**Vacuum lifting beam for slabs and plate**

**Who needs it, and why**
- Our crews lift stone slabs, concrete slabs and steel plate with site cranes. Slings chip edges and put people under the load.
- We build and repair this beam ourselves, so crews must be able to service it on site with hand tools and standard spares.

**What it must do**
- Hang from a 5 t crane on a DIN 15401 no. 2.5 hook (130 mm from belly to tip).
- Carry 3,400 kg below the beam on two main suction plates. The plates are a separate project and connect by G3/4 hoses.
- Come with one small pad that lifts 220 kg and grips level pieces as small as 700 × 250 mm.
- Let the pad settle on a face up to 10° out of level.
- Let plates and pad be set by hand up to 1,000 mm either side of the middle, in steps of 150 mm or less.
- Be ready to lift within a minute of switching on.

**Safety (EN 13155)**
- Grip with at least twice the load.
- Take twice the rated load without permanent set.
- Hold the load for five minutes after the supply fails, with an alarm that needs no mains.
- Release only by two separate actions.

**Limits**
- Length: 3,300 mm.
- Height, top to gripped face with the pad level: 1,300 mm.
- Mass: 550 kg.
- Supply: 400 V three-phase, 16 A IEC 60309 socket; 1.1 kW drive; IP44.
- Loads are often wet and gritty.

**Volume and cost**
- 20 a year.
- A mid-priced working tool: cost matters, but less than safety and repair.

**Making it**
- Our own fabrication and machine shop, with the usual outside suppliers of castings, forgings, mouldings, gears, coatings, hydraulics and electrical gear.

The designer's answer:

**What has to be held, and for how long**

The hook sees 3,400 kg plus a beam that I budget at 500 kg: 3,900 × 9.81 = 38.3 kN. With the two main plates near the ends of the beam, 16.7 kN hangs about 1.2 m to each side. That bends the middle with 20 kN·m.

I set the working vacuum at 60 kPa. The small pad then needs 2 × 220 × 9.81 / 60,000 = 0.072 m². The main plates need 1.11 m² between them, which I pass on to their designer.

Five minutes without power calls for stored vacuum, so the beam needs a large reservoir.

**The reservoir is the beam**

An ordinary layout puts a tank on top of a steel beam. For 20 kN·m that could be a 200 mm I-section. It adds height and about 60 kg (22 kg/m × 2.7 m), for strength that a tank of this size has anyway.

A 267 mm tube is already a good beam, so two tanks in line carry the load themselves. Each has a 960 mm shell. A third tank, its shell 1,120 mm long, lies behind them with a 3 mm wall because it carries no lifting load. The shells hold 156 litres, and with the heads about 170.

The left shell has an 8 mm wall and the right one 6.35 mm. The extra 10 kg on the left offsets the pump and control box.

**Carrying the load across the open bay**

The pump sits between the tanks, where it adds no height. This leaves a 796 mm gap in the beam. Two 15 mm S355 cheeks bridge it above the pump, and two 100 × 50 × 10 mm S355 angles run through below.

Over the bay, the cheeks are lowest at the window's corner, with 89 mm of plate. Half the bay's shear bending there is 16.7 kN × 195 mm = 3.3 kN·m, over 2 × 15 × 89² / 6 = 39,600 mm³, or 82 MPa. The pull along the cheeks adds about 17 MPa.

The angles have their own worst case, with the whole load in mid-bay. 33.4 kN × 796 / 4 = 6.6 kN·m, over about 45,000 mm³, gives 148 MPa even if their ends were free to turn. Doubled, both cases stay under the 355 MPa yield.

**Meeting the hook**

The hook bears on a turned S355 bar between two 20 mm link plates. At its 42 mm waist, 38.3 kN × 110 / 4 = 1.05 kN·m gives 145 MPa. Under twice the rated load this becomes 271 MPa, against a yield of 335 MPa at this thickness.

The link swings on a 49 mm pin of 42CrMo4. If the cheeks gave no clamping at all, the pin would see 1.5 kN·m, or about 130 MPa. Doubled, that is 260 MPa, against 650 MPa for this steel quenched and tempered.

Two webs stop the link after 10° and keep it upright, so that the hook can enter the 90 × 139 mm opening. The link stands 8 mm behind the track, between the track and the empty beam's centre of mass, so the beam hangs nearly level empty or loaded.

**A track instead of fixed eyes**

A row of welded eyes would mean lifting off about 32 kg of hanger and pad for every change. I turn the angles' toes toward each other across a 28 mm slot, and a carriage with four bought track rollers runs on them. The small pad loads each roller with about 0.6 kN, against a static rating of 9 kN.

A 19 mm pin through both rails and the carriage's hollow axle sets the place. The holes are 100 mm apart. The pin's tapered tip draws in a carriage that stands 4 mm aside. M16 bolts in the end holes keep carriages on the track.

Two longer M16 bolts run through both rails, in the holes on either side of the middle one. With the pin out, the pad's carriage can roll only 34 mm each way between them, and finds no hole but the middle one. Their lock nuts are only run up to the washers, so that they don't draw the rails together.

**A pad for narrow slabs**

A round pad of 0.072 m² would be 303 mm across inside its lip, too wide for a 250 mm slab. Mine is oval, 590 × 200 mm outside. A groove takes the vacuum out to a 14 mm lip, so 540 × 160 mm is sealed: 0.081 m². At 60 kPa it holds 4.85 kN, 2.25 times the load.

The sponge seal is 40 mm high and is squeezed to 25 mm, where a steel land takes the load. The groove is 24 mm deep, so it stays open. Two bolts at right angles let the pad pitch 15° and roll almost 22°.

**Pump, water and grit**

The supply is electric only, which rules out an air ejector. An oil-lubricated pump dislikes a tilting beam. I buy a dry vane pump with its motor, 1.1 kW at 1,420 rpm.

At 0.43 litres a turn it moves 10 litres a second. Ideally the tanks reach 65 kPa in about 17 s. At the relief valve's 75 kPa the pump needs at most 0.43 × 10⁻³ × 75,000 / 2π = 5.1 N·m before friction. The motor gives 7.4 N·m.

Air enters the left tank, crosses the rear one and leaves by the right one. Water drops out on the way, and every tank has at least one drain plug. A paper filter guards the pump.

**Release and alarm**

A three-way ball valve joins the pad line to the tank or to the air. Its lever turns only after a spring plunger is lifted, so release takes two actions. A non-return valve keeps the vacuum when the pump stops.

A switch on the tank sounds the siren below 65 kPa. Loss of a phase or a tripped motor sounds it too. A 2 Ah battery runs siren and red lamp, at 0.17 A, for almost 12 hours. The green lamp reads the pad line itself and lights only from 60 kPa.

The 1.4 m hose, 25 mm in bore, leaves from one of two G3/4 outlets. The other is plugged until the main plates are fitted. The motor's cable runs in clips clear of the hot pump.

**Twenty a year**

At this volume nothing justifies a mould or a press tool. Plates are laser-cut and some are folded. Shells, rails and posts are sawn, sockets and pins turned, and tank heads spun. The pump's feet are milled from aluminium bar. Most structural steel is welded and painted, with threads and fits masked. The seal is routed from sponge rubber and closed with one joint.

**Building and servicing**

Heads and sockets go onto the shells first, and the tanks are leak-tested. A jig then holds tanks, rails, seat and cheeks for welding. After paint come the link, the pump, the pad line and the electrics. The carriage slides in from one end of the track before the track's middle and end bolts and the two front tanks' drain plugs go in, because all of these stand in its way.

The pump slides in from the open front on its feet. Its filter is reached from the same side with one 5 mm key. The pad line comes off at a union, one screw and a push-in tube.

**Check against the brief**

- 3,400 kg, and twice that without permanent set: to be tested. Cheeks, angles, hook bar and pin pass on the sums above; the welds, the tanks and the track's toes still need a 4,250 kg proof lift and a double-load test. The main plates' grip belongs to their own project.
- Small pad, 220 kg with twice the grip: met, 2.25. Whether pad and hanger take 440 kg without permanent set is still to be worked out and tested.
- 700 × 250 mm pieces and 10° out of level: met, with a 590 × 200 mm pad and at least 15°.
- Settings to 1,000 mm in steps of 150 mm: missed for a pad that lifts alone, which two bolts keep in the middle. The track itself offers 1,200 mm in steps of 100 mm, less the two holes that these bolts fill. A question to the buyer: is the pad needed further out without a second one to balance it? The main plates can use the same track and holes from 200 mm outward, but need carriages of their own, which belong to their project.
- Ready in a minute: to be tested; 17 s ideally.
- Five minutes' hold: to be tested. From 75 down to 60 kPa the tanks can take in 25 litres of air, or 5 litres a minute. If power fails at 65 kPa, only 1.7 litres a minute may leak.
- Alarm without mains and two-action release: met.
- Length: met, 2,964 mm over the handles. Height: met, 1,167 mm.
- Mass: not shown yet. The 500 kg is a budget, only 9% under the limit; the pieces' masses must be added up before release, and the beam weighed.
- Hook: met, 130 mm from belly to tip in a 139 mm opening, with 3.9 t on the 5 t crane. Socket and drive: met, 2.8 A on a 16 A plug and a 1.1 kW motor. IP44: to be tested; rain must not reach the 400 V, so the control box, main switch, siren, lamps and vacuum switches are bought to IP65, motor and motor switch to IP55 and the plug to IP44.
- Wet, gritty loads: drains and filter are provided; to be tested.
- Site service: met with hand tools and standard spares, except for the pad's seal and the two bronze bushes in its joints. The seal is glued on, and all three are made to our own drawings: they must become bought parts, or the buyer must say whether spares from our own shop will do.
- 20 a year: suits the chosen processes. Cost: not costed; bought parts and shop hours must be priced before release.

Some weak spots stay open. A lone loaded pad must hang under the hook: one hole off the middle, its 252 kg would already tilt the beam by about 7°. That one I don't leave to the crew's care: the two bolts beside the middle hole need spanners to remove, and stay in as long as the beam has only one pad. From the first outlet the hose serves the holes from the left end to 400 mm right of the middle; moved to the second outlet, it serves those up to 900 mm right of the middle. At 1,000 mm its ends would be 1.38 m apart, with no slack for the pad to settle, so from there outward a longer one is needed. The filter lid has eight screws and no quick cap.

design.py (build123d, millimetres) builds the pieces and their assembly, and ends with product, the parts list, where each made piece names the folder of its shop programs. Its other words: bodies: what moves as one, the first standing still; joins: how the copies of a body hold; joints: a tree, each at 0 in the pose drawn; stops: copies that meet at the end of a range; couples: gears, screws, belts and cables; followers: pushed along until they touch; cables: drawn only; order: each copy with the way it comes from, and how far; show: about six seconds of the product at work; stands: false if it is held, hung or bolted down; mounted: what a wall, door or bench holds; carries: the load of its use; yearly: how many are made in a year; spec: the ratings, loads, sizes and flows of such a product; drives: what moves each axis; tools: tool points with their payload. Part 1 of 4:

FILE: design.py
"""Crane-hung vacuum lifting beam, 3,400 kg, 400 V, upright as it hangs, with one oval pad on its track."""

from collections import namedtuple
from functools import cache
from math import acos, asin, atan2, cos, degrees, dist, hypot, radians, sin, sqrt, tan

from build123d import *


LEFT, RIGHT, FRONT, BACK, DOWN, UP = (-1, 0, 0), (1, 0, 0), (0, -1, 0), (0, 1, 0), (0, 0, -1), (0, 0, 1)
SIDES = (-1, 1)
CUT = Mode.SUBTRACT

# ---------------------------------------------------------------- threads and holes
Thread = namedtuple("Thread", "d pitch core")
M4, M6, M8, M10 = Thread(4, 0.7, 3.3), Thread(6, 1, 5), Thread(8, 1.25, 6.8), Thread(10, 1.5, 8.5)
M12_FINE, M20_FINE, M22_FINE = Thread(12, 1.5, 10.5), Thread(20, 1.5, 18.5), Thread(22, 1.5, 20.5)
G14, G12, G34, G1 = Thread(13.16, 1.337, 11.8), Thread(20.96, 1.814, 19.1), Thread(26.44, 1.814, 24.6), Thread(33.25, 2.309, 30.75)  # ISO 228 pipe threads
DRILL_POINT = 0.3  # height of a drill's cone, in diameters
LEAD_IN = 1  # depth of the countersink of a hole that is sunk

Bore = namedtuple("Bore", "at along d depth thread thread_depth kind", defaults=(None, 0, "drill"))


def tapped(at, along, thread, length, depth=None):
    return Bore(at, along, thread.core, depth or length + 3 * thread.pitch, thread, length)


def polar(radius, angle, *z):
    return (radius * cos(radians(angle)), radius * sin(radians(angle)), *z)


def span(size):
    return (-size / 2, size / 2)


def place(origin, z=UP, x=None):
    return Plane(origin, x_dir=x, z_dir=z).location


def stop_angle(along, across, gap):
    """The turn after which a corner, along and across from its pivot, reaches only gap along."""
    return degrees(acos(gap / hypot(along, across)) - atan2(across, along))


# ---------------------------------------------------------------- tanks; heights count from their axis
TANK_D = 267
LEFT_WALL, RIGHT_WALL, REAR_WALL = 8, 6.35, 3  # the thick left shell offsets pump and control box, and the rear one carries no load
TANK_R = TANK_D / 2
SHELL_START, SHELL_LENGTH = 398, 960
SHELL_END, SHELL_X = SHELL_START + SHELL_LENGTH, SHELL_START + SHELL_LENGTH / 2
HEAD_WALL, HEAD_SKIRT, HEAD_KNUCKLE, HEAD_CROWN = 6, 20, 33, 190
HEAD_FLAT = 35  # radius of the flat that the spinning lathe clamps
HEAD_SLOPE = degrees(asin((TANK_R - HEAD_KNUCKLE - HEAD_FLAT) / (HEAD_CROWN - HEAD_KNUCKLE)))
CROWN_Z = HEAD_SKIRT - (HEAD_CROWN - HEAD_KNUCKLE) * cos(radians(HEAD_SLOPE))
HEAD_HEIGHT = CROWN_Z + HEAD_CROWN
REAR_Y, REAR_LENGTH = 270, 1120  # rear tank, which also catches water
LINK_PIPE_D, LINK_PIPE_WALL, LINK_PIPE_BEND, LINK_PIPE_X, LINK_PIPE_IN = 25, 3, 60, 740, 10
LINK_HEAD_HOLE, LINK_SHELL_HOLE = LINK_PIPE_D + 0.4, 16  # each pipe slides in its rear head, and is set on over a smaller hole in its front shell
LINK_PIPE_PATH = [(REAR_LENGTH / 2 + HEAD_HEIGHT - LINK_PIPE_IN - LINK_PIPE_X, 0), (0, 0), (0, REAR_Y - TANK_R)]
PLATE, WELD_GAP = 10, 0.2
SADDLE_X, SADDLE_WIDTH, SADDLE_Z, STAY_WIDTH, STAY_Z = 480, 100, (-115, -40), 90, (60, 200)
HANDLE_D, HANDLE_SPAN, HANDLE_X, HANDLE_BEND = 16, 196, 1474, 24
HANDLE_LEG = HANDLE_X - SHELL_END - CROWN_Z - sqrt(HEAD_CROWN**2 - ((HANDLE_SPAN - HANDLE_D) / 2 - HEAD_FLAT) ** 2)
HANDLE_PATH = [(-HANDLE_LEG, -HANDLE_SPAN / 2), (0, -HANDLE_SPAN / 2), (0, HANDLE_SPAN / 2), (-HANDLE_LEG, HANDLE_SPAN / 2)]

Socket = namedtuple("Socket", "d height thread thread_depth edge")
PORT_D, SPIGOT_D, SPIGOT_LENGTH, SOCKET_BORE = 25, 24.8, 6, G12.core
PORT_SOCKET, DRAIN_SOCKET, SWITCH_SOCKET = Socket(38, 32, G34, 17, 1), Socket(32, 24, G12, 15, 1), Socket(30, 28, G14, 13, 1)
DRAIN_LEG = Socket(48, 42, G12, 15, 8)
DRAIN_X = 1322  # at the lowest point, between the rails
LEG_X = (-167, 312)
SWITCH_X, SUCTION_X, GAUGE_X = -520, 450, -741
GAUGE_Z, GAUGE_POST, GAUGE_POST_HEIGHT, GAUGE_WAY_D = 218, 35, 152, 8
SENSE_Z, PAD_SWITCH_Z, SENSE_TUBE_D = 165, 194, 8  # the post is blind to the tank: a tube joins it to the pad line
GAUGE_RING_D, GAUGE_RING_WALL, GAUGE_RING_LENGTH = 127, 4, 50

# ---------------------------------------------------------------- track: two angles, toe to toe
RAIL_LENGTH, RAIL_HEIGHT, RAIL_TOE, RAIL_WALL, SLOT = 2700, 100, 50, 10, 28  # the rolled radii are left off
RAIL_HOLE_D, RAIL_PITCH, RAIL_HOLE_COUNT, RAIL_HOLE_UP = 20, 100, 27, 30
RAIL_Y = SLOT / 2 + RAIL_TOE
RAIL_TOP = -sqrt(TANK_R**2 - (RAIL_Y - RAIL_WALL) ** 2)
RAIL_BOTTOM = RAIL_TOP - RAIL_HEIGHT
HOLE_Z = RAIL_BOTTOM + RAIL_HOLE_UP
END_HOLE_X = (RAIL_HOLE_COUNT - 1) / 2 * RAIL_PITCH
RAIL_HOLES = [Bore((k * RAIL_PITCH - END_HOLE_X, 0, RAIL_HOLE_UP), BACK, RAIL_HOLE_D, RAIL_WALL + 2, kind="sunk") for k in range(RAIL_HOLE_COUNT)]
STOP_BOLT = 16  # through both rails on either side of the middle hole: a lone pad must hang under the hook

# ---------------------------------------------------------------- bridge
CHEEK, CHEEK_HALF, CHEEK_IN, CHEEK_TIP, CHEEK_SLOPE, PEAK_RADIUS = 15, 890, 124, 122, 20, 300
CHEEK_FOOT = sqrt(TANK_R**2 - CHEEK_IN**2)
CHEEK_OUT = CHEEK_IN + CHEEK
WINDOW_HALF, WINDOW_TOP = 390, 215
FLANGE_LENGTH, FLANGE_WIDTH, FLANGE_X, FLANGE_Y = 725, 45, 17, 135
POST, POST_WALL, POST_CORNER, POST_HEIGHT, POST_PITCH = 50, 4, 8, 140, 145
FRAMES = [(-508, 326), (318, 372)]  # middle and top of the two pairs of posts
PIN_Z, PIN_BORE, PIN_D, BOSS_D = 270, 50, 49, 90  # the bosses are welded in on a mandrel
PIN_LENGTH, PIN_GROOVE_D, PIN_GROOVE_AT, PIN_GROOVE = 282, 38, 10, 11
PIN_PROFILE = [(0, 0), (PIN_D / 2 - 1, 0), (PIN_D / 2, 1), (PIN_D / 2, PIN_LENGTH - 4), (PIN_D / 2 - 2, PIN_LENGTH), (0, PIN_LENGTH)]
KEEPER_SIZE, KEEPER_PITCH = (130, 30), 100
KEEPER_Z = PIN_Z - PIN_GROOVE_D / 2 - KEEPER_SIZE[1] / 2 - 0.5
# The lifting link is two plates and a waisted bar. A DIN 15401 no. 2.5 hook, 130 from belly to tip, comes down upright between the cheeks
# and is drawn along the beam, through a web's notch, into the 90 x 139 opening between pin and bar.
EYE_PLATE, EYE_LOW_R, EYE_TOP_R, EYE_RISE, EYE_GAP = 20, 50, 35, 185, 90
EYE_Y, EYE_PLAY = 8, 1.5  # between the track and the empty beam's centre of mass, so that it hangs level either way
BAR_D, BAR_WAIST, BAR_SPIGOT, BAR_HOLE_D = 50, 42, 39.6, 40
BAR_END = EYE_GAP / 2 + EYE_PLATE
BAR_HALF = [(BAR_SPIGOT / 2 - 1, BAR_END), (BAR_SPIGOT / 2, BAR_END - 1), (BAR_SPIGOT / 2, EYE_GAP / 2), (BAR_D / 2, EYE_GAP / 2),
            (BAR_D / 2, EYE_GAP / 2 - 6), (BAR_WAIST / 2, 22)]
BOSS_LENGTH, REAR_BOSS_LENGTH = [CHEEK_IN - s * EYE_Y - BAR_END - EYE_PLAY for s in SIDES]
EYE_FLANK = degrees(asin((EYE_LOW_R - EYE_TOP_R) / EYE_RISE))
SWAY, WEB_Z, WEB_NOTCH_Z = 10, (230, 380), 285  # two webs tie the cheeks and keep the link upright for the hook
WEB_X = EYE_LOW_R / cos(radians(SWAY - EYE_FLANK)) + (WEB_Z[1] - PIN_Z) * tan(radians(SWAY - EYE_FLANK))
CLAMP_AT, CLAMP_SIZE, CLAMP_PITCH, CLAMP_BORE = (-316, 302), (98, 42, 22), 64, 12
CLAMP_HOLES = [Bore((s * CLAMP_PITCH / 2, 0, 0), DOWN, 9, CLAMP_SIZE[2] + 0.3) for s in SIDES]
RATING_AT, RATING_SIZE, RATING_SHEET, RATING_PITCH = (497, 141), (204, 166), 2, (184, 146)
RATING_WASHER = (4.3, 8, 0.5)  # DIN 6798 A: locks each short screw against the pump's shaking, and is no wider than its head
RATING_SCREWS = [(RATING_AT[0] + s * RATING_PITCH[0] / 2, RATING_AT[1] + t * RATING_PITCH[1] / 2) for s in SIDES for t in SIDES]
CLAMP_SCREWS = [(CLAMP_AT[0] + s * CLAMP_PITCH / 2, CLAMP_AT[1]) for s in SIDES]
SPARE_HOLE = (337, 303)
CLIP_X, CLIP_Z, CLIP_D, CLIP_TAB = (180, -150), 226, 12, 15  # two clips keep the motor's cable off the hot pump
CLIP_Y = CLIP_D / 2 - CHEEK_IN
FRONT_CHEEK_HOLES = [*[tapped((*p, CHEEK), DOWN, M8, CHEEK + 3) for p in CLAMP_SCREWS], *[tapped((*p, CHEEK), DOWN, M4, 8) for p in RATING_SCREWS],
                     *[tapped((x, CLIP_Z + CLIP_TAB, 0), UP, M4, 8) for x in CLIP_X], Bore((*SPARE_HOLE, CHEEK), DOWN, 8, CHEEK + 1)]
REAR_CHEEK_HOLES = [tapped((s * KEEPER_PITCH / 2, KEEPER_Z, 0), UP, M10, CHEEK + 3) for s in SIDES]

# ---------------------------------------------------------------- folded strips: centre line (x, z), thickness, inside radius, width
Strip = namedtuple("Strip", "path t r width")


def trough(across, high, t, r, width):
    """A U of these outside sizes, standing on z = 0."""
    x = (across - t) / 2
    return Strip([(-x, high), (-x, t / 2), (x, t / 2), (x, high)], t, r, width)


SHELF_END, SHELF_Z, SHELF_ACROSS = 1005, 183, 2 * CHEEK_IN
SHELF = trough(SHELF_ACROSS, 45, 5, 6, 380)
SHELF_X, SHELF_FLOOR = SHELF_END - SHELF.width / 2, SHELF_Z + SHELF.t
STRAP_TOP = 430
STRAP = trough(SHELF_ACROSS + 2 * SHELF.t, 240, SHELF.t, SHELF.r, 60)
STRAP_X = SHELF_END - STRAP.width / 2
STRAP_BOLTS = [(959, 216), (991, 205)]  # the strap comes off to open the control box
BOX_AT, STAND_X, STAND_Z, STAND_SIZE = (865, -35), 70, (55, 125), (40, 140, 5)  # the control box is screwed from behind to two stands
EARTH_AT = (680, 40)  # masked from the paint
WELD_NUT = {6: (11, 5, 8), 8: (14, 6.5, 10.5)}  # DIN 929: across flats, height, hole
SHELF_HOLES = [*[Bore((s * SHELF_ACROSS / 2, SHELF_X - x, z - SHELF_Z), (-s, 0, 0), WELD_NUT[8][2], SHELF.t + 1) for s in SIDES for x, z in STRAP_BOLTS],
               Bore((EARTH_AT[1], SHELF_X - EARTH_AT[0], 0), UP, WELD_NUT[6][2], SHELF.t + 1)]
STRAP_HOLES = [Bore((s * (SHELF_ACROSS / 2 + STRAP.t), x - STRAP_X, STRAP_TOP - z), (-s, 0, 0), 9, STRAP.t + 1) for s in SIDES for x, z in STRAP_BOLTS]
BRACKET_HEIGHT, BRACKET_LEAN, PLATE_BRACKET_X, END_BRACKET_X = 20, 48, 1072, 1312
PLATE_BRACKET, END_BRACKET = trough(120, BRACKET_HEIGHT, 3, 3, 65), trough(58, BRACKET_HEIGHT, 3, 3, 75)
END_BRACKET_HOLES = [Bore((0, 0, 0), UP, 13, END_BRACKET.t + 1)]
STARTER_X, STARTER_Y, STARTER_Z, STARTER_SIZE, STARTER_COVER, STARTER_FEET = -294, -140, 87, (78, 136, 55), 20, 100
HOLDER_X, HOLDER_TOP, HOLDER_SCREW_Y, HOLDER_PITCH = -299, WINDOW_TOP - PLATE, -122, 56
STARTER_HOLDER = Strip([(2.5, -200), (2.5, -2.5), (34, -2.5)], 5, 6, 88)
HOLDER_HOLES = [*[Bore((HOLDER_SCREW_Y - STARTER_Y, s * HOLDER_PITCH / 2, 0), DOWN, 6.6, STARTER_HOLDER.t + 1) for s in SIDES],
                *[tapped((0, HOLDER_X - STARTER_X, STARTER_Z + s * STARTER_FEET / 2 - HOLDER_TOP), RIGHT, M4, STARTER_HOLDER.t + 2) for s in SIDES]]
FLANGE_HOLES = [tapped((HOLDER_X + s * HOLDER_PITCH / 2 - FLANGE_X, HOLDER_SCREW_Y + FLANGE_Y, 0), UP, M6, PLATE + 2) for s in SIDES]
SIREN_Z, SIREN_PITCH, SIREN_BASE, SIREN_POST = 205, 84, 6, (36, 130, PLATE)
SIREN_POST_HOLES = [tapped((0, SIREN_Z - TANK_R + z, PLATE), DOWN, M6, PLATE + 2) for z in span(SIREN_PITCH)]
HOOK_D, HOOK_BEND, HOOK_AT, HOOK_PATH = 12, 18, (606, 246), [(0, -70), (0, 0), (-100, 0), (-100, 44)]
HOLSTER_D, HOLSTER_WALL, HOLSTER_LENGTH, HOLSTER_AT = 60.3, 5, 45, (555, 160)  # parks the plug

# ---------------------------------------------------------------- pad line, G3/4
PIPE_D, PIPE_WALL, PIPE_Y, PIPE_Z, PIPE_THREAD, ENGAGE = 26.9, 3.2, -170, -95, 18, 14
VALVE_X, VALVE_HALF, VALVE_BORE, BALL_R = -1178, 45, 20, 22
UNION_LENGTH, UNION_NUT, UNION_FACE, TEE_HALF, TEE_X = 56, (24, 43), 35, 33, (-917, -381)
BEND_RISE, BEND_REACH, BEND_RADIUS = 32, 45, 28
HOSE_D, HOSE_END_LENGTH = 40, 48
FITTING_LENGTH, ELBOW_Z = 20, 17
SHORT_PIPE_X, LONG_PIPE_X = VALVE_X + VALVE_HALF + UNION_LENGTH - ENGAGE, TEE_X[0] + TEE_HALF - ENGAGE
SHORT_PIPE, LONG_PIPE, NIPPLE = TEE_X[0] - TEE_HALF + ENGAGE - SHORT_PIPE_X, TEE_X[1] - TEE_HALF + ENGAGE - LONG_PIPE_X, 75
NIPPLE_HOLE_D = 27
LUG_X, LUG_R, LUG_HOLE_D, STUB_X, STUB_SIZE = -538, 26, 27.5, (648, 1018), (44, 18)
LUG_SCREW_R, LUG_TAIL = TANK_R + 20, 12  # the ring is threaded on the pipe at the bench, and screwed to a stub on the tank
LUG_STUB_HOLES = [tapped((LUG_SCREW_R - TANK_R, 0, PLATE), DOWN, M8, PLATE + 3)]
PIPE_REACH, PIPE_ANGLE = hypot(PIPE_Y, PIPE_Z), degrees(atan2(PIPE_Z, PIPE_Y))
LEVER_Z, LEVER_LENGTH, LEVER_KNEE, LEVER_RISE, LEVER_PLATE = 56, 125, 60, 5, 8
LEVER_HUB_D, LEVER_EAR_D, LEVER_TIP_R = 36, 24, 9
LEVER = Strip([(x, z + LEVER_PLATE / 2) for x, z in ((0, 0), (LEVER_KNEE, 0), (LEVER_KNEE + LEVER_LENGTH, LEVER_LENGTH * tan(radians(LEVER_RISE))))], LEVER_PLATE, 12, 20)
STEM_SQUARE, LEVER_SQUARE = 11, 11.3  # ISO 5211 F05 stem
LOCK_R, LOCK_ANGLE, LOCK_STROKE = 25, -45, 7  # the plunger drops into the F05 pad's holes, and must be lifted before the lever turns
LOCK_AT = polar(LOCK_R, LOCK_ANGLE)
LEVER_HOLES = [tapped((*LOCK_AT, LEVER.t), DOWN, M12_FINE, LEVER.t + 3)]


def shell_port(x, way, d=PORT_D):
    return Bore((x, TANK_R * way[1], TANK_R * way[2]), (0, -way[1], -way[2]), d, LEFT_WALL + 3)


LEFT_SHELL_HOLES = [shell_port(SHELL_X - LINK_PIPE_X, BACK, LINK_SHELL_HOLE), shell_port(SHELL_X - DRAIN_X, DOWN), shell_port(SHELL_X + SWITCH_X, UP),
                    Bore((SHELL_X + VALVE_X, -110, PIPE_Z), BACK, NIPPLE_HOLE_D, 52)]
RIGHT_SHELL_HOLES = [shell_port(LINK_PIPE_X - SHELL_X, BACK, LINK_SHELL_HOLE), shell_port(DRAIN_X - SHELL_X, DOWN), shell_port(SUCTION_X - SHELL_X, UP)]
REAR_SHELL_HOLES = [shell_port(x, DOWN) for x in LEG_X]
GAUGE_POST_HOLES = [Bore((0, 0, 0), UP, GAUGE_WAY_D, GAUGE_Z - TANK_R),
                    *[tapped((GAUGE_POST / 2 * x, GAUGE_POST / 2 * y, z - TANK_R), (-x, -y, 0), G14, 13, 19) for (x, y, _), z in ((FRONT, GAUGE_Z), (BACK, PAD_SWITCH_Z), (RIGHT, SENSE_Z))]]

# ---------------------------------------------------------------- carriage, hanger and pad
SHOE_LENGTH, SHOE_HEIGHT, SHOE_WIDTH, SHOE_GAP, SHOE_SOLE = 112, 45, 20, 22, 18.5  # the sole stays 1.5 above the toe
ROLLER_D, ROLLER_WIDTH, ROLLER_X, ROLLER_PLAY = 32, 13, 42, 0.6  # four track rollers run on the toes, clear of the angles' root radius
ROLLER_Z, STUD_LENGTH = RAIL_WALL - RAIL_HOLE_UP + ROLLER_D / 2, 18
SHOE_HOLES = [tapped((s * ROLLER_X, ROLLER_Z, 0), UP, M12_FINE, SHOE_WIDTH + 3) for s in SIDES]
AXLE_SEAT, AXLE_PRESS, AXLE_BORE, AXLE_LENGTH = 30, 0.05, 20, 106  # its ends guide the carriage between the rails
TRAVEL = RAIL_PITCH - ROLLER_X - sqrt(((ROLLER_D + STOP_BOLT) / 2) ** 2 - ROLLER_Z**2)  # between the two middle bolts
LOCK_PIN_D, LOCK_GRIP_D, LOCK_GRIP = 19, 25, 50
LOCK_PIN_LENGTH, LOCK_TIP_D, LOCK_TAPER = 158, 12, 15  # the taper draws in a carriage that stands 4 aside
LOCK_PIN_PROFILE = [(0, LOCK_PIN_LENGTH), (LOCK_TIP_D / 2, LOCK_PIN_LENGTH), (LOCK_PIN_D / 2, LOCK_PIN_LENGTH - LOCK_TAPER), (LOCK_PIN_D / 2, 0),
                    (LOCK_GRIP_D / 2, 0), (LOCK_GRIP_D / 2, 2 - LOCK_GRIP), (LOCK_GRIP_D / 2 - 2, -LOCK_GRIP), (0, -LOCK_GRIP)]
LINCH_D, LINCH_Y = 6, 72
LOCK_PIN_HOLES = [Bore((LOCK_PIN_D / 2, 0, RAIL_Y + LINCH_Y), LEFT, LINCH_D, LOCK_PIN_D + 1)]
TONGUE_PLATE, TONGUE_R, TONGUE_BORE = 20, 32, 30.5
HANGER_TOP, HANGER_DROP, HANGER_TAIL = 45, 254, 36
HANGER_WIDTH, HANGER_DEPTH, HANGER_WALL, HANGER_CORNER = 100, 40, 5, 7
KEEP_PIN_D, KEEP_PIN_DROP = 6, 34.5  # a spring pin through the tongue runs under both toes, and keeps the rollers down at any swing
TONGUE_HOLES = [Bore((0, -KEEP_PIN_DROP, TONGUE_PLATE), DOWN, KEEP_PIN_D, TONGUE_PLATE + 1)]
HANGER_LENGTH = HANGER_DROP + HANGER_TAIL - HANGER_TOP - PLATE
HANGER_HOLES = [Bore((0, -HANGER_DEPTH / 2, 0), BACK, 21, HANGER_DEPTH + 1)]
LINK_PLATE, LINK_NECK, LINK_WIDTH, LINK_FLARE, LINK_DROP, LINK_BORE = 25, 68, 84, (50, 62), 150, 28
BLOCK, BLOCK_BORE = 40, 22
BLOCK_HOLES = [Bore((-LINK_WIDTH / 2, 0, 0), RIGHT, BLOCK_BORE, LINK_WIDTH + 1)]
PAD_LUG_R, PAD_LUG_HEIGHT, PAD_LUG_GAP, PAD_LUG_HOLE_D = 22, 26, 86, 17
PITCH_BUSH, ROLL_BUSH = (LINK_BORE - 0.3, 20.5, HANGER_DEPTH - 2 * HANGER_WALL - 1), (BLOCK_BORE - 0.4, 16.5, PAD_LUG_GAP - 0.6)  # outside, bore, length
PAD_LENGTH, PAD_WIDTH, PAD_CORNER, PAD_PLATE, RIM_HEIGHT, RIM_WALL = 590, 200, (75, 50), 15, 30, 5
SEAL_LENGTH, SEAL_WIDTH, SEAL_BAND, SEAL_HEIGHT, LAND_PLATE = 568, 188, 42, 40, 25  # the load squeezes the seal by three eighths, down to the land
SEAL_INSIDE = (SEAL_LENGTH - 2 * SEAL_BAND, SEAL_WIDTH - 2 * SEAL_BAND)
SEAL_LIP, SEAL_GROOVE, SEAL_GROOVE_DEPTH = 14, 6, 24  # a groove, deeper than the squeeze, takes the vacuum out to the sealing lip
SEALED = (SEAL_LENGTH - 2 * SEAL_LIP, SEAL_WIDTH - 2 * SEAL_LIP)  # 540 x 160, 0.081 m2
SEAL_NOTCH_X, SEAL_JOINT_X, SEAL_JOINT = 170, 55, 0.8  # notches join the groove to the air channel; the joint is a mark on the outer wall
AIR_CHANNEL = 8  # round the land, so that the vacuum reaches the whole seal under a load
PAD_PORT, PAD_PORT_TURN = (114, -22), 208
SWING_POSE, PITCH_POSE, ROLL_POSE = 9.5, -11, -18
SWING = stop_angle(HANGER_TOP, HANGER_WIDTH / 2, RAIL_HOLE_UP)
PITCH = stop_angle(HANGER_WIDTH / 2 - HANGER_WALL, HANGER_TAIL, LINK_NECK / 2)
ROLL = -stop_angle(BLOCK / 2, BLOCK / 2, PAD_LUG_HEIGHT)


def pad_side(inset):
    """The four corners along one side of the pad, so far inside its outline."""
    slant = atan2(PAD_CORNER[1], PAD_CORNER[0])
    end = (PAD_LENGTH / 2 - inset, PAD_WIDTH / 2 - PAD_CORNER[1] - inset * tan(radians(45) - slant / 2))
    side = (PAD_LENGTH / 2 - PAD_CORNER[0] - inset * tan(slant / 2), PAD_WIDTH / 2 - inset)
    return [(-end[0], -end[1]), (-side[0], -side[1]), (side[0], -side[1]), (end[0], -end[1])]


RIM_X = (PAD_LENGTH - RIM_WALL) / 2
RIM = Strip([(-RIM_X, 0), *pad_side(RIM_WALL / 2), (RIM_X, 0)], RIM_WALL, 6, RIM_HEIGHT)

# ---------------------------------------------------------------- dry vane pump, bought with its motor: 0.43 l a turn, 37 m3/h; its pieces have z along the shaft and y up
SEAT_LENGTH, SEAT_WIDTH, SEAT_SCREW_Y = 676, 180, 78
FOOT_SIZE, FOOT_OFFSET, FOOT_PITCH, PUMP_SOLE = (70, 180, 45), 23, 44, 102
FOOT_SLOPE, FOOT_EDGE = (22, 28), 4
FOOT_SECTION = [(-FOOT_SIZE[0] / 2, 0), (FOOT_SIZE[0] / 2, 0), (FOOT_SIZE[0] / 2, FOOT_SIZE[2] - FOOT_EDGE), (FOOT_SIZE[0] / 2 - FOOT_EDGE, FOOT_SIZE[2]),
                (FOOT_SLOPE[0] - FOOT_SIZE[0] / 2, FOOT_SIZE[2]), (-FOOT_SIZE[0] / 2, FOOT_SIZE[2] - FOOT_SLOPE[1])]
SEAT_CLIP = (-262, -68)  # holds the motor's lead on its way under the fan cowl
SEAT_HOLES = [tapped((*SEAT_CLIP, PLATE), DOWN, M4, PLATE + 2)]
SEAT_TOP = RAIL_TOP + PLATE
PUMP_Z = SEAT_TOP + FOOT_SIZE[2] + PUMP_SOLE
CYLINDER_X, CYLINDER_LENGTH, CYLINDER_D, SOLE_WIDTH = 105, 180, 170, 70
CYLINDER_BORE, ECCENTRIC, ROTOR_D = 110, 4, 101.8
FIXED_PLAY, DRIVE_PLAY = 0.1, 0.25  # the rotor is located at its free end and grows toward the drive, where the bearing floats
FIN_ANGLES, FIN_R, FIN_WALL, FIN_Z = range(-48, 113, 16), 102, 5, (14, 172)  # cooling fins on the top and back of the barrel
CHEST_FACE, CHEST_HEIGHT, DRAFT = 122, 120, 2
POCKET_SIZE, POCKET_CORNER, POCKET_DEPTH, POCKET_FILLET = (132, 76), 26, 52, 2
FILTER_AT, FILTER_D, FILTER_BORE, FILTER_PORT_D, FILTER_PORT_Y = (-5, 90), 60, 44, 24, -11  # fingers reach it from both sides
FILTER_SPIGOT = (FILTER_BORE + 0.2, 12)  # a light push fit in the cartridge's soft open end; the wrong way round, the cartridge stands proud and the lid won't shut
INLET_AT, RELIEF_AT, CHEST_PORT_Y = (-86, 132), (-90, 57), 62
EXHAUST_ANGLE = 35
COVER, COVER_PILOT, END_COVER_D, END_COVER_ROUND = 35, 4, 180, 8
HOUSING_D, HOUSING_LENGTH, HOUSING_BORE = 216, 87, 130  # the bore takes the IEC FF165 spigot
# The fan draws air in by the housing's five slots, and blows it through the drive cover's windows along the finned barrel.
HOUSING_WALL, HOUSING_ROOM, HOUSING_RIBS, RIB_R, RIB_D = 7, (27, 82), 6, 95, 15
COVER_PLATE, COVER_BOSS_D, WINDOW_R, WINDOW_ANGLE = 12, 66, (90, 100), 44
FAN_D, FAN_BLADES, FAN_EYE_R, FAN_BACK, FAN_FRONT, FAN_WALL = 168, 12, 52, 14, 29.5, 2.5
GRILLE_FIRST, GRILLE_PITCH, GRILLE_COUNT, GRILLE_SLOT = 28, 11, 5, 5
MOTOR_Z = COVER_PILOT - COVER - HOUSING_LENGTH
LIP_SEAL, LIP_SEAL_AT, BEARING, BEARING_AT = (30, 42, 7), 4, (25, 52, 15), 13  # bore, outside, width; the bearings are 2RS C3
BEARING_END, BEARING_FLOAT = BEARING_AT + BEARING[2], (0.03, 1)  # play of the drive end's outer ring, across and along
CLIP_GROOVE_D, CLIP_GROOVE, FREE_JOURNAL, DRIVE_JOURNAL = 23.9, 1.3, 33, 36  # DIN 471
SHAFT_D, HUB_D, HUB_LENGTH, JAW_GAP, KEY_SIZE, KEY_DEPTH = 24, 55, 30, 18, (8, 7, 22), 4  # DIN 6885 key
VANE_COUNT, VANE_SLOT, VANE_ROOT, VANE_BEVEL, VANE_PLAY = 4, 4, 26, 2, 0.15  # self-lubricating carbon, which grows less than the iron
VANE_SIZE = (24, VANE_SLOT - 0.1, CYLINDER_LENGTH - 2 * VANE_PLAY)
CAP_D, CAP_FLANGE, CAP_GAP = 84, 6, 0.3  # the flange stands off, so that the spigot clamps the fixed bearing
COVER_SCREWS, COVER_GRIP = [polar(74, a) for a in (45, 135, 225, 315)], 22
HOUSING_SCREWS = [polar(RIB_R, a) for a in (60, 120, 240, 300)]
MOTOR_SCREWS, MOTOR_FLANGE = [polar(82.5, a) for a in (45, 135, 225, 315)], 12  # IEC FF165
CAP_SCREWS = [polar(34, a) for a in (90, 210, 330)]
LID_SIZE, LID_PLATE = (178, CHEST_HEIGHT), 6
GASKET_SHEET, GASKET = 2, 1.6  # as cut, and as the lid squeezes it
LID_SCREWS = [(s * u, t * v) for u, v in ((76, 32), (34, 47)) for s in SIDES for t in SIDES]
HOUSING_FOOT_Z, CYLINDER_FOOT_Z = 15, 110
FOOT_X = [CYLINDER_X + z - FOOT_OFFSET for z in (MOTOR_Z + HOUSING_FOOT_Z, CYLINDER_FOOT_Z)]
FOOT_GRIP = 32
FOOT_HOLES = [*[Bore((FOOT_OFFSET, s * FOOT_PITCH / 2, 0), UP, 11, FOOT_SIZE[2] + 0.3) for s in SIDES],
              *[Bore((FOOT_OFFSET, s * FOOT_PITCH / 2, 0), UP, 18, FOOT_SIZE[2] - FOOT_GRIP, kind="flat") for s in SIDES],
              *[Bore((0, s * SEAT_SCREW_Y, 0), UP, 9, FOOT_SIZE[2] + 0.3) for s in SIDES]]
CYLINDER_END_HOLES = [tapped((*p, CYLINDER_LENGTH), DOWN, M8, 21) for p in COVER_SCREWS]
CYLINDER_HOLES = [
    *[tapped((-CHEST_FACE, v, CYLINDER_LENGTH / 2 + u), RIGHT, M6, 15) for u, v in LID_SCREWS],
    *[tapped((s * FOOT_PITCH / 2, -PUMP_SOLE, CYLINDER_FOOT_Z), BACK, M10, 21) for s in SIDES],
    Bore((POCKET_DEPTH - CHEST_FACE - FILTER_SPIGOT[1], FILTER_PORT_Y, FILTER_AT[1]), RIGHT, FILTER_PORT_D, 36),
]
CYLINDER_PORTS = [
    tapped((INLET_AT[0], CHEST_PORT_Y, INLET_AT[1]), FRONT, G34, 18, 32),
    tapped((RELIEF_AT[0], -CHEST_PORT_Y, RELIEF_AT[1]), BACK, G14, 14, 28),
    tapped(polar(CYLINDER_D / 2, EXHAUST_ANGLE, CYLINDER_LENGTH / 2), polar(-1, EXHAUST_ANGLE, 0), G12, 16, 36),
]
PILOT_R = HOUSING_BORE / 2 - 0.03
HOUSING_IN = HOUSING_D / 2 - HOUSING_WALL
DRIVE_COVER_OUTSIDE = [(HOUSING_D / 2 - 5, 0), (HOUSING_D / 2, 5), (HOUSING_D / 2, COVER - COVER_PILOT - 1), (HOUSING_D / 2 - 1, COVER - COVER_PILOT),
                       (HOUSING_IN, COVER - COVER_PILOT), (HOUSING_IN, COVER_PLATE), (COVER_BOSS_D / 2, COVER_PLATE), (COVER_BOSS_D / 2, BEARING_END + 2)]
END_COVER_OUTSIDE = [(END_COVER_D / 2 - 1, 0), (END_COVER_D / 2, 1), (END_COVER_D / 2, COVER, END_COVER_ROUND)]
BOND_AT, GREASE_PLUG = polar(68, 160), (228, 20)
END_COVER_HOLES = [*[Bore((*p, COVER), DOWN, 9, COVER + 0.3) for p in COVER_SCREWS], *[Bore((*p, COVER), DOWN, 15, COVER - COVER_GRIP, kind="flat") for p in COVER_SCREWS],
                   *[tapped((*p, COVER), DOWN, M6, 17) for p in [*CAP_SCREWS, BOND_AT]],
                   Bore(polar(END_COVER_D / 2, *GREASE_PLUG), polar(-1, GREASE_PLUG[0], 0), 10, 4, kind="flat")]


def cover_inside(top, across=0, along=0):
    """The seats of a cover's bearing and shaft seal, with the bearing's play."""
    seat, floor = (BEARING[1] + across) / 2, BEARING_AT - along
    return [(seat, top), (seat, floor), (LIP_SEAL[1] / 2, floor), (LIP_SEAL[1] / 2, LIP_SEAL_AT), (LIP_SEAL[0] / 2 + 0.5, LIP_SEAL_AT), (LIP_SEAL[0] / 2 + 0.5, 0)]


CAP_SPIGOT, CAP_RECESS = COVER + CAP_GAP - BEARING_END, 44
CAP_OUTSIDE = [(BEARING[1] / 2 - 0.6, -CAP_SPIGOT), (BEARING[1] / 2 - 0.1, 0.5 - CAP_SPIGOT), (BEARING[1] / 2 - 0.1, 0), (CAP_D / 2, 0),
               (CAP_D / 2, CAP_FLANGE - 1), (CAP_D / 2 - 1, CAP_FLANGE)]
CAP_HOLES = [*[Bore((*p, 0), UP, 6.6, CAP_FLANGE + 0.3) for p in CAP_SCREWS], Bore((0, 0, -CAP_SPIGOT), UP, CAP_RECESS, CAP_SPIGOT, kind="flat")]
HOUSING_HOLES = [*[tapped((*p, 0), UP, M10, 20) for p in MOTOR_SCREWS], *[tapped((*p, HOUSING_LENGTH), DOWN, M8, 22) for p in HOUSING_SCREWS]]
HOUSING_FOOT_HOLES = [tapped((s * FOOT_PITCH / 2, -PUMP_SOLE, HOUSING_FOOT_Z), BACK, M10, 21) for s in SIDES]
JOURNAL_R = BEARING[0] / 2
SHAFT_END = DRIVE_JOURNAL + HUB_LENGTH


def journal(end, play):
    """The rotor's steps, outward from the cylinder's end face."""
    return [(ROTOR_D / 2, -play), (LIP_SEAL[0] / 2, -play), (LIP_SEAL[0] / 2, BEARING_AT - 1.5), (LIP_SEAL[0] / 2 - 0.5, BEARING_AT),
            (JOURNAL_R, BEARING_AT), (JOURNAL_R, end - 1), (SHAFT_D / 2, end)]


ROTOR_PROFILE = [(0, -SHAFT_END), (SHAFT_D / 2 - 1, -SHAFT_END), (SHAFT_D / 2, 1 - SHAFT_END), *[(r, -z) for r, z in journal(DRIVE_JOURNAL, DRIVE_PLAY)[::-1]],
                 *[(r, CYLINDER_LENGTH + z) for r, z in journal(FREE_JOURNAL, FIXED_PLAY)], (0, CYLINDER_LENGTH + FREE_JOURNAL)]
PUMP_KEY_Z, MOTOR_KEY_Z = -DRIVE_JOURNAL - HUB_LENGTH / 2, -SHAFT_END - JAW_GAP - HUB_LENGTH / 2
MOTOR_FINS, MOTOR_FIN_R, MOTOR_FIN_Z, COWL_R, COWL_END, MOTOR_BEARINGS = 28, 98, (-228, -82), 95, -315, (-25, -247)
TERMINAL_BOX_TURN, TERMINAL_BOX_ENTRY = 45, (118, 0, -195)
EXHAUST_PORT = place(polar(CYLINDER_D / 2, EXHAUST_ANGLE, CYLINDER_LENGTH / 2), polar(1, EXHAUST_ANGLE, 0))
FILTER_SEAT = place((POCKET_DEPTH - CHEST_FACE, *FILTER_AT), LEFT)
CHECK_VALVE_LENGTH, TAIL_NECK, TAIL_BARB, SUCTION_BORE, SUCTION_D, SUCTION_BEND = 60, 26, 34, 25, 37, 95
CLIP_SQUEEZE = 0.8
SUCTION_Z = TANK_R + PORT_SOCKET.height + CHECK_VALVE_LENGTH + BEND_RISE
INLET = (CYLINDER_X + INLET_AT[1], INLET_AT[0], PUMP_Z + CHEST_PORT_Y)
SUCTION_TURN = degrees(atan2(-INLET[1], SUCTION_X - INLET[0]))
SUCTION_RISE, SUCTION_RUN = SUCTION_Z - INLET[2] - TAIL_NECK, hypot(INLET[1], SUCTION_X - INLET[0]) - BEND_REACH - TAIL_NECK

# ---------------------------------------------------------------- control box; its origin is the middle of its underside
BOX_WIDTH, BOX_HEIGHT, BOX_FRONT, BOX_BACK, BOX_COVER, BOX_WALL = 260, 200, -55, 75, 20, 4
BOX_SCREWS = [(s * 120, z) for s in SIDES for z in (52, 188)]
GLAND_Y, GLAND_Z, EARTH_GLAND_Z = -25, {"supply": 166, "switch": 132, "motor": 98, "siren": 64}, 32
DIN_Y, DIN_Z, DIN_LENGTH, DIN_SCREW_X = 63, 76, 228, 105  # EN 60715 rail, 35 x 7.5, with 32 free below its devices and 24 or more above
DEVICES = {"Fuse holder": (-85, 54), "Phase monitor": (-48.5, 18), "Contactor": (-16.5, 45), "Power supply": (33.5, 54), "Alarm relay": (69, 16),
           "Terminal block": (94.5, 34)}  # x, width
DEVICE_FRONT, DEVICE_HEIGHT, TERMINAL_Y, WIRE_RISE = -5, 80, 8, 16  # the wires enter by the top and bottom faces
ROOF_Y, ISOLATOR_X, LAMP_X = 35, -98, (-54, -17)
SWITCH_BLOCK, GLAND_THREAD = 42, 10
BATTERY_SIZE, BATTERY_X, BATTERY_Z, BATTERY_SCREW_X, BOX_BOSS = (75, 52, 60), 62, 166, 52, 12
BATTERY_FACE, BATTERY_STRAP_END = BOX_WALL + BATTERY_SIZE[2], BATTERY_SCREW_X + 9
CUSHION_SIZE, CUSHION = (60, 25, 3), 2  # as cut, and as the strap squeezes it
BATTERY_BOSSES = [(BATTERY_X + s * BATTERY_SCREW_X, BOX_BACK - BOX_BOSS, BATTERY_Z) for s in SIDES]
BOX_INSERTS = [(s * STAND_X, BOX_BACK, z) for s in SIDES for z in STAND_Z]
STRAP_LOW, STRAP_HIGH, STRAP_SIDE = BOX_BOSS + 1, BATTERY_FACE + CUSHION + 1, BATTERY_SIZE[0] / 2 + 1.5
BATTERY_STRAP = Strip([(-BATTERY_STRAP_END, STRAP_LOW), (-STRAP_SIDE, STRAP_LOW), (-STRAP_SIDE, STRAP_HIGH), (STRAP_SIDE, STRAP_HIGH), (STRAP_SIDE, STRAP_LOW),
                       (BATTERY_STRAP_END, STRAP_LOW)], 2, 2, 25)
BATTERY_STRAP_HOLES = [Bore((s * BATTERY_SCREW_X, 0, BOX_BOSS), UP, 4.5, BATTERY_STRAP.t + 1) for s in SIDES]
SWITCH_BOX = 50  # each vacuum switch has a box with eight screw terminals
SWITCH_TOP, SWITCH_SIDE = 76, (SWITCH_BOX / 2 + 9, 0, 52)  # cable entries of the vacuum switches
STARTER_GLANDS, STARTER_GLAND_OUT, STARTER_SCREW_Y = (-16, 18), 36, 60

# ---------------------------------------------------------------- where the groups stand
PAD_TILT = radians(abs(SWING_POSE + PITCH_POSE))
PAD_LEAN = acos(cos(PAD_TILT) * cos(radians(ROLL_POSE)))
SEAL_DROP = (HANGER_DROP * cos(radians(SWING_POSE)) + LINK_DROP * cos(PAD_TILT) + (PAD_LUG_HEIGHT + PAD_PLATE + SEAL_HEIGHT) * cos(PAD_LEAN)
             + (SEAL_LENGTH - SEAL_WIDTH) / 2 * sin(PAD_TILT) + SEAL_WIDTH / 2 * sin(PAD_LEAN))
BEAM = Pos(0, 0, SEAL_DROP - HOLE_Z)
CARRIAGE = BEAM * Pos(0, 0, HOLE_Z)
ROLLERS = [CARRIAGE * place((s * ROLLER_X, t * (SHOE_GAP / 2 + SHOE_WIDTH), ROLLER_Z), (0, t, 0)) for t in SIDES for s in SIDES]
HANGER = CARRIAGE * Rot(0, SWING_POSE, 0)
KNEE = HANGER * Pos(0, 0, -HANGER_DROP)
LINK = KNEE * Rot(0, PITCH_POSE, 0)
ANKLE = LINK * Pos(0, 0, -LINK_DROP) * Rot(ROLL_POSE, 0, 0)
PAD = ANKLE * Pos(0, 0, -PAD_LUG_HEIGHT)
PAD_BEND = PAD * Pos(*PAD_PORT, PORT_SOCKET.height) * Rot(0, 0, PAD_PORT_TURN)
BEND_MOUTH = place((BEND_REACH, 0, BEND_RISE), RIGHT, UP)
PAD_HOSE_END = PAD_BEND * BEND_MOUTH * Pos(0, 0, UNION_LENGTH)
TEES = [BEAM * Pos(x, PIPE_Y, PIPE_Z) for x in TEE_X]
OUTLETS = [tee * Pos(0, 0, TEE_HALF) * BEND_MOUTH for tee in TEES]
VALVE = BEAM * Pos(VALVE_X, PIPE_Y, PIPE_Z)
PLUNGER = VALVE * Pos(*LOCK_AT, LEVER_Z + LEVER.t)
PUMP = BEAM * place((CYLINDER_X, 0, PUMP_Z), RIGHT, BACK)
PUMP_ENDS = [PUMP * Rot(180, 0, 0), PUMP * Pos(0, 0, CYLINDER_LENGTH)]
MOTOR = PUMP * Pos(0, 0, MOTOR_Z)
MOTOR_GLAND = MOTOR * Rot(0, 0, TERMINAL_BOX_TURN) * place(TERMINAL_BOX_ENTRY, DOWN)
HUBS = [PUMP * Pos(0, 0, PUMP_KEY_Z) * Rot(180, 0, 0), PUMP * Pos(0, 0, MOTOR_KEY_Z)]
CHEST = PUMP * place((-CHEST_FACE, 0, CYLINDER_LENGTH / 2), LEFT, UP)
EXHAUST = PUMP * EXHAUST_PORT
CHECK_VALVE = BEAM * Pos(SUCTION_X, 0, TANK_R + PORT_SOCKET.height)
SUCTION_BEND_AT = CHECK_VALVE * Pos(0, 0, CHECK_VALVE_LENGTH) * Rot(0, 0, SUCTION_TURN + 180)
TAILS = [BEAM * Pos(INLET), SUCTION_BEND_AT * BEND_MOUTH]
DRAINS = [BEAM * place((s * DRAIN_X, 0, -TANK_R), DOWN) for s in SIDES]
LEGS = [BEAM * place((x, REAR_Y, -TANK_R), DOWN) for x in LEG_X]
END_STOPS = [BEAM * place((s * END_HOLE_X, -s * RAIL_Y, HOLE_Z), (0, -s, 0), UP) for s in SIDES]
MIDDLE_STOPS = [BEAM * place((s * RAIL_PITCH, t * RAIL_Y, HOLE_Z), (0, t, 0), UP) for t in SIDES for s in SIDES]  # two in front, two behind
SHOULDER = BEAM * Rot(BRACKET_LEAN, 0, 0) * Pos(0, 0, TANK_R + BRACKET_HEIGHT) * Rot(180, 0, 0)
GAUGE = BEAM * place((GAUGE_X, -GAUGE_POST / 2, GAUGE_Z), FRONT, RIGHT)
TUBE_ELBOW = TEES[1] * place((TEE_HALF, 0, 0), RIGHT, BACK)
TUBE_FITTING = BEAM * place((GAUGE_X + GAUGE_POST / 2, 0, SENSE_Z), RIGHT)
PAD_SWITCH = BEAM * place((GAUGE_X, GAUGE_POST / 2, PAD_SWITCH_Z), BACK, RIGHT)
VACUUM_SWITCH = BEAM * place((SWITCH_X, 0, TANK_R + SWITCH_SOCKET.height), UP, LEFT)
SIREN = BEAM * place((SHELF_END + SIREN_POST[2], 0, SIREN_Z), RIGHT, BACK)
BOX = BEAM * Pos(*BOX_AT, SHELF_FLOOR)
BOX_GLANDS = {name: BOX * place((-BOX_WIDTH / 2, GLAND_Y, z), LEFT) for name, z in GLAND_Z.items()}
EARTH_GLAND = BOX * place((-BOX_WIDTH / 2, GLAND_Y, EARTH_GLAND_Z), LEFT)
BATTERY = BOX * place((BATTERY_X, BOX_BACK, BATTERY_Z), FRONT, RIGHT)
ROOF = [BOX * Pos(x, ROOF_Y, BOX_HEIGHT) for x in (ISOLATOR_X, *LAMP_X)]
STARTER = BEAM * place((STARTER_X, STARTER_Y, STARTER_Z), FRONT, RIGHT)
STARTER_ENTRIES = [STARTER * place((x, -STARTER_SIZE[1] / 2, STARTER_GLAND_OUT), FRONT) for x in STARTER_GLANDS]
LEAD_CLIP = BEAM * place((*SEAT_CLIP, SEAT_TOP), UP, FRONT)
HOLSTER = BEAM * Pos(HOLSTER_AT[0], HOLSTER_D / 2 - CHEEK_IN, HOLSTER_AT[1])
EARTH_LUGS = [BEAM * Pos(*EARTH_AT, SHELF_FLOOR) * Rot(0, 0, -90), BEAM * Pos(*EARTH_AT, SHELF_FLOOR + 1) * Rot(0, 0, 180), PUMP_ENDS[1] * Pos(*BOND_AT, COVER) * Rot(0, 0, 90)]


# ================================================================ features
def outline(corners, plane=Plane.XY):
    """A polygon's sketch; a corner's third number rounds it."""
    with BuildSketch(plane) as sketch:
        Polygon(*[c[:2] for c in corners], align=None)
        for x, y, radius in (c for c in corners if len(c) > 2):
            fillet(sketch.vertices().sort_by_distance((x, y, 0))[0], radius)
    return sketch.sketch


def plate(corners, thickness, mode=Mode.ADD):
    extrude(outline(corners), thickness, dir=UP, mode=mode)


def turn(profile, mode=Mode.ADD):
    """Revolves (radius, z) corners about Z."""
    revolve(outline(profile, Plane.XZ), Axis.Z, mode=mode)


def rod(d, z0, z1, mode=Mode.ADD):
    with Locations((0, 0, (z0 + z1) / 2)):
        Cylinder(d / 2, abs(z1 - z0), mode=mode)


def block(xs, ys, zs, mode=Mode.ADD):
    with Locations(tuple(sum(span) / 2 for span in (xs, ys, zs))):
        Box(*[abs(b - a) for a, b in (xs, ys, zs)], mode=mode)


def prism(sketch, z0, z1, mode):
    add(Solid.extrude(Pos(0, 0, z0) * sketch.face(), (0, 0, z1 - z0)), mode=mode)


def hexagon(flats, z0, z1, mode=Mode.ADD):
    with BuildSketch() as sketch:
        RegularPolygon(flats / 2, 6, major_radius=False)
    prism(sketch.sketch, z0, z1, mode)


def tablet(width, height, corner, z0, z1, mode=Mode.ADD):
    with BuildSketch() as sketch:
        RectangleRounded(width, height, corner)
    prism(sketch.sketch, z0, z1, mode)


def oval(length, width, z0, z1, mode=Mode.ADD):
    with BuildSketch() as sketch:
        SlotOverall(length, width)
    prism(sketch.sketch, z0, z1, mode)


def sector(radii, zs, start, angle, mode=Mode.ADD):
    section = outline([(radii[0], zs[0]), (radii[1], zs[0]), (radii[1], zs[1]), (radii[0], zs[1])], Plane.XZ)
    add(Solid.revolve(section.face(), angle, Axis.Z).rotate(Axis.Z, start), mode=mode)


def drill(holes):
    alike = {}
    for hole in holes:
        alike.setdefault(hole._replace(at=None, along=None), []).append(place(hole.at, hole.along))
    for hole, places in alike.items():
        r = hole.d / 2
        plain = [(r + LEAD_IN, 0), (r, LEAD_IN)] if hole.kind == "sunk" else [(r, 0)]
        mouth = [(hole.thread.d / 2, 0), (hole.thread.d / 2, hole.thread_depth), (r, hole.thread_depth)] if hole.thread else plain
        tip = hole.depth + DRILL_POINT * hole.d * (hole.kind != "flat")
        with Locations(*places):
            add(Solid.revolve(outline([(0, 0), *mouth, (r, hole.depth), (0, tip)], Plane.XZ).face(), 360, Axis.Z), mode=CUT)


def bent(path, radius, d, bore=0):
    """Sweeps a rod or tube along (x, z) corners."""
    with BuildLine(Plane.XZ) as line:
        FilletPolyline(*path, radius=radius)
    way = line.wire()
    with BuildSketch(Plane(way @ 0, z_dir=way % 0)) as section:
        Circle(d / 2)
        if bore:
            Circle(bore / 2, mode=CUT)
    sweep(section.sketch, way)


def turns(path):
    """The heading of each leg of a path, and the angle by which each corner turns left."""
    headings = [degrees(atan2(b[1] - a[1], b[0] - a[0])) for a, b in zip(path, path[1:])]
    return headings, [(b - a + 180) % 360 - 180 for a, b in zip(headings, headings[1:])]


def fold(strip):
    """Extrudes a folded strip's section, half its width to each side."""
    headings, angles = turns(strip.path)
    faces = {side: [] for side in SIDES}
    for (x, z), heading, angle in zip(strip.path, [headings[0], *headings], [0, *angles, 0]):
        for side in SIDES:
            dx, dz = polar(side * strip.t / 2 / cos(radians(angle / 2)), heading + angle / 2 + 90)
            radius = [strip.r if side * angle > 0 else strip.r + strip.t] if angle else []
            faces[side].append((x + dx, z + dz, *radius))
    extrude(outline(faces[-1] + faces[1][::-1], Plane.XZ), strip.width / 2, both=True)


def sleeve_profile(d, bore, length, edge=0.5):
    """Outside and inside of a sleeve whose four edges are chamfered."""
    return ([(d / 2 - edge, 0), (d / 2, edge), (d / 2, length - edge), (d / 2 - edge, length)],
            [(bore / 2 + edge, length), (bore / 2, length - edge), (bore / 2, edge), (bore / 2 + edge, 0)])


def sleeve(d, bore, length, edge=0.5):
    outside, inside = sleeve_profile(d, bore, length, edge)
    turn(outside + inside)

def keyway(z):
    with Locations(place((SHAFT_D / 2 - KEY_DEPTH, 0, z), RIGHT, UP)):
        oval(KEY_SIZE[2], KEY_SIZE[0], 0, KEY_SIZE[1], CUT)


# ================================================================ tanks
def shell(length, wall):
    with BuildSketch(Plane.YZ) as ring:
        Circle(TANK_R)
        Circle(TANK_R - wall, mode=CUT)
    extrude(ring.sketch, length / 2, both=True)


def make_left_shell():
    with BuildPart() as piece:
        shell(SHELL_LENGTH, LEFT_WALL)
        drill(LEFT_SHELL_HOLES)
    return piece.part


def make_right_shell():
    with BuildPart() as piece:
        shell(SHELL_LENGTH, RIGHT_WALL)
        drill(RIGHT_SHELL_HOLES)
    return piece.part


def make_rear_shell():
    with BuildPart() as piece:
        shell(REAR_LENGTH, REAR_WALL)
        drill(REAR_SHELL_HOLES)
    return piece.part


def dish(inset, mode=Mode.ADD):
    """The solid of a dished head, so far inside its outer face."""
    rim, crown = TANK_R - inset, HEAD_CROWN - inset
    out, up = polar(crown, 90 - HEAD_SLOPE)
    blend = (HEAD_FLAT + out, CROWN_Z + up)
    with BuildSketch(Plane.XZ) as section:
        with BuildLine():
            Polyline((HEAD_FLAT, CROWN_Z + crown), (0, CROWN_Z + crown), (0, 0), (rim, 0), (rim, HEAD_SKIRT))
            RadiusArc(blend, (rim, HEAD_SKIRT), HEAD_KNUCKLE - inset)
            RadiusArc((HEAD_FLAT, CROWN_Z + crown), blend, crown)
        make_face()
    revolve(section.sketch, Axis.Z, mode=mode)


@cache
def make_end_head():
    with BuildPart() as piece:
        dish(0)
        dish(HEAD_WALL, CUT)
    return piece.part


@cache
def make_rear_head():
    with BuildPart() as piece:
        dish(0)
        dish(REAR_WALL, CUT)
        rod(LINK_HEAD_HOLE, 0, HEAD_HEIGHT, CUT)
    return piece.part


@cache
def make_bay_head():
    with BuildPart() as piece:
        for inset, mode in ((0, Mode.ADD), (HEAD_WALL, CUT)):
            top = HEAD_SKIRT + HEAD_KNUCKLE - inset
            turn([(0, 0), (TANK_R - inset, 0), (TANK_R - inset, top, HEAD_KNUCKLE - inset), (0, top)], mode)
    return piece.part


@cache
def make_link_pipe():
    with BuildPart() as piece:
        bent(LINK_PIPE_PATH, LINK_PIPE_BEND, LINK_PIPE_D, LINK_PIPE_D - 2 * LINK_PIPE_WALL)
    return piece.part


@cache
def make_saddle():
    with BuildPart() as piece:
        block(span(SADDLE_WIDTH), SADDLE_Z, (0, PLATE))
        with GridLocations(REAR_Y, 0, 2, 1):
            rod(TANK_D + 2 * WELD_GAP, 0, PLATE, CUT)
    return piece.part


@cache
def make_tank_stay():
    back, (low, high) = CHEEK_OUT - REAR_Y, STAY_Z
    with BuildPart() as piece:
        plate([(back, low), (back + STAY_WIDTH, low), (back + STAY_WIDTH, TANK_R + 10), (back + 20, high), (back, high)], PLATE)
        rod(TANK_D + 2 * WELD_GAP, 0, PLATE, CUT)
    return piece.part


@cache
def make_handle():
    with BuildPart() as piece:
        bent(HANDLE_PATH, HANDLE_BEND, HANDLE_D)
    return piece.part


def socket_profile(size):
    r = size.d / 2
    return [(0, -SPIGOT_LENGTH), (SPIGOT_D / 2 - 0.5, -SPIGOT_LENGTH), (SPIGOT_D / 2, 0.5 - SPIGOT_LENGTH), (SPIGOT_D / 2, 0), (r, 0),
            (r, size.height - size.edge), (r - size.edge, size.height), (0, size.height)]


def socket_holes(size):
    mouth = (0, 0, size.height)
    through = size.height + SPIGOT_LENGTH + 1
    if size.thread.core <= SOCKET_BORE:
        return [tapped(mouth, DOWN, size.thread, size.thread_depth, through)]
    return [Bore(mouth, DOWN, SOCKET_BORE, through), tapped(mouth, DOWN, size.thread, size.thread_depth)]


@cache
def weld_socket(size):
    with BuildPart() as piece:
        turn(socket_profile(size))
        drill(socket_holes(size))
    return piece.part


def make_port_socket():
    return weld_socket(PORT_SOCKET)


def make_drain_socket():
    return weld_socket(DRAIN_SOCKET)


def make_sensor_boss():
    return weld_socket(SWITCH_SOCKET)


def make_drain_leg():
    return weld_socket(DRAIN_LEG)


def make_gauge_post():
    with BuildPart() as piece:
        block(span(GAUGE_POST), span(GAUGE_POST), (0, GAUGE_POST_HEIGHT))
        drill(GAUGE_POST_HOLES)
    return piece.part


def make_gauge_ring():
    with BuildPart() as piece:
        rod(GAUGE_RING_D, 0, GAUGE_RING_LENGTH)
        Hole(GAUGE_RING_D / 2 - GAUGE_RING_WALL)
    return piece.part


def make_pipe_lug():
    screw = LUG_SCREW_R - PIPE_REACH
    with BuildPart() as piece:
        plate([(screw - LUG_TAIL, -LUG_TAIL, 5), (0, -LUG_R), (0, LUG_R), (screw - LUG_TAIL, LUG_TAIL, 5)], PLATE)
        rod(2 * LUG_R, 0, PLATE)
        Hole(LUG_HOLE_D / 2)
        with Locations((screw, 0)):
            Hole(5)
    return piece.part


def make_lug_stub():
    with BuildPart() as piece:
        tablet(2 * (LUG_SCREW_R + LUG_TAIL - TANK_R), STUB_SIZE[0], 6, 0, PLATE)
        with Locations((-TANK_R, 0)):
            rod(TANK_D + 2 * WELD_GAP, 0, PLATE, CUT)
        drill(LUG_STUB_HOLES)
    return piece.part


@cache
def make_clip_stub():
    with BuildPart() as piece:
        tablet(2 * STUB_SIZE[1], STUB_SIZE[0], 6, 0, PLATE)
        with Locations((-TANK_R, 0)):
            rod(TANK_D + 2 * WELD_GAP, 0, PLATE, CUT)
    return piece.part


# ================================================================ track and bridge
@cache
def make_rail():
    section = [(0, 0), (RAIL_TOE, 0), (RAIL_TOE, RAIL_WALL), (RAIL_WALL, RAIL_WALL), (RAIL_WALL, RAIL_HEIGHT), (0, RAIL_HEIGHT)]
    with BuildPart() as piece:
        extrude(outline(section, Plane.YZ), RAIL_LENGTH / 2, both=True)
        drill(RAIL_HOLES)
    return piece.part


def cheek():
    half = [(WINDOW_HALF, WINDOW_TOP, 10), (WINDOW_HALF, CHEEK_FOOT), (CHEEK_HALF, CHEEK_FOOT), (CHEEK_HALF, CHEEK_TIP, 15)]
    peak = (0, CHEEK_TIP + CHEEK_HALF * tan(radians(CHEEK_SLOPE)), PEAK_RADIUS)
    plate([*half, peak, *[(-x, *rest) for x, *rest in half[::-1]]], CHEEK)


def make_front_cheek():
    with BuildPart() as piece:
        cheek()
        drill(FRONT_CHEEK_HOLES)
    return piece.part


def make_rear_cheek():
    with BuildPart() as piece:
        cheek()
        with Locations((0, PIN_Z)):
            Hole(PIN_BORE / 2 + 0.5)
        drill(REAR_CHEEK_HOLES)
    return piece.part


@cache
def make_window_flange():
    with BuildPart() as piece:
        tablet(FLANGE_LENGTH, FLANGE_WIDTH, 3, 0, PLATE)
        drill(FLANGE_HOLES)
    return piece.part
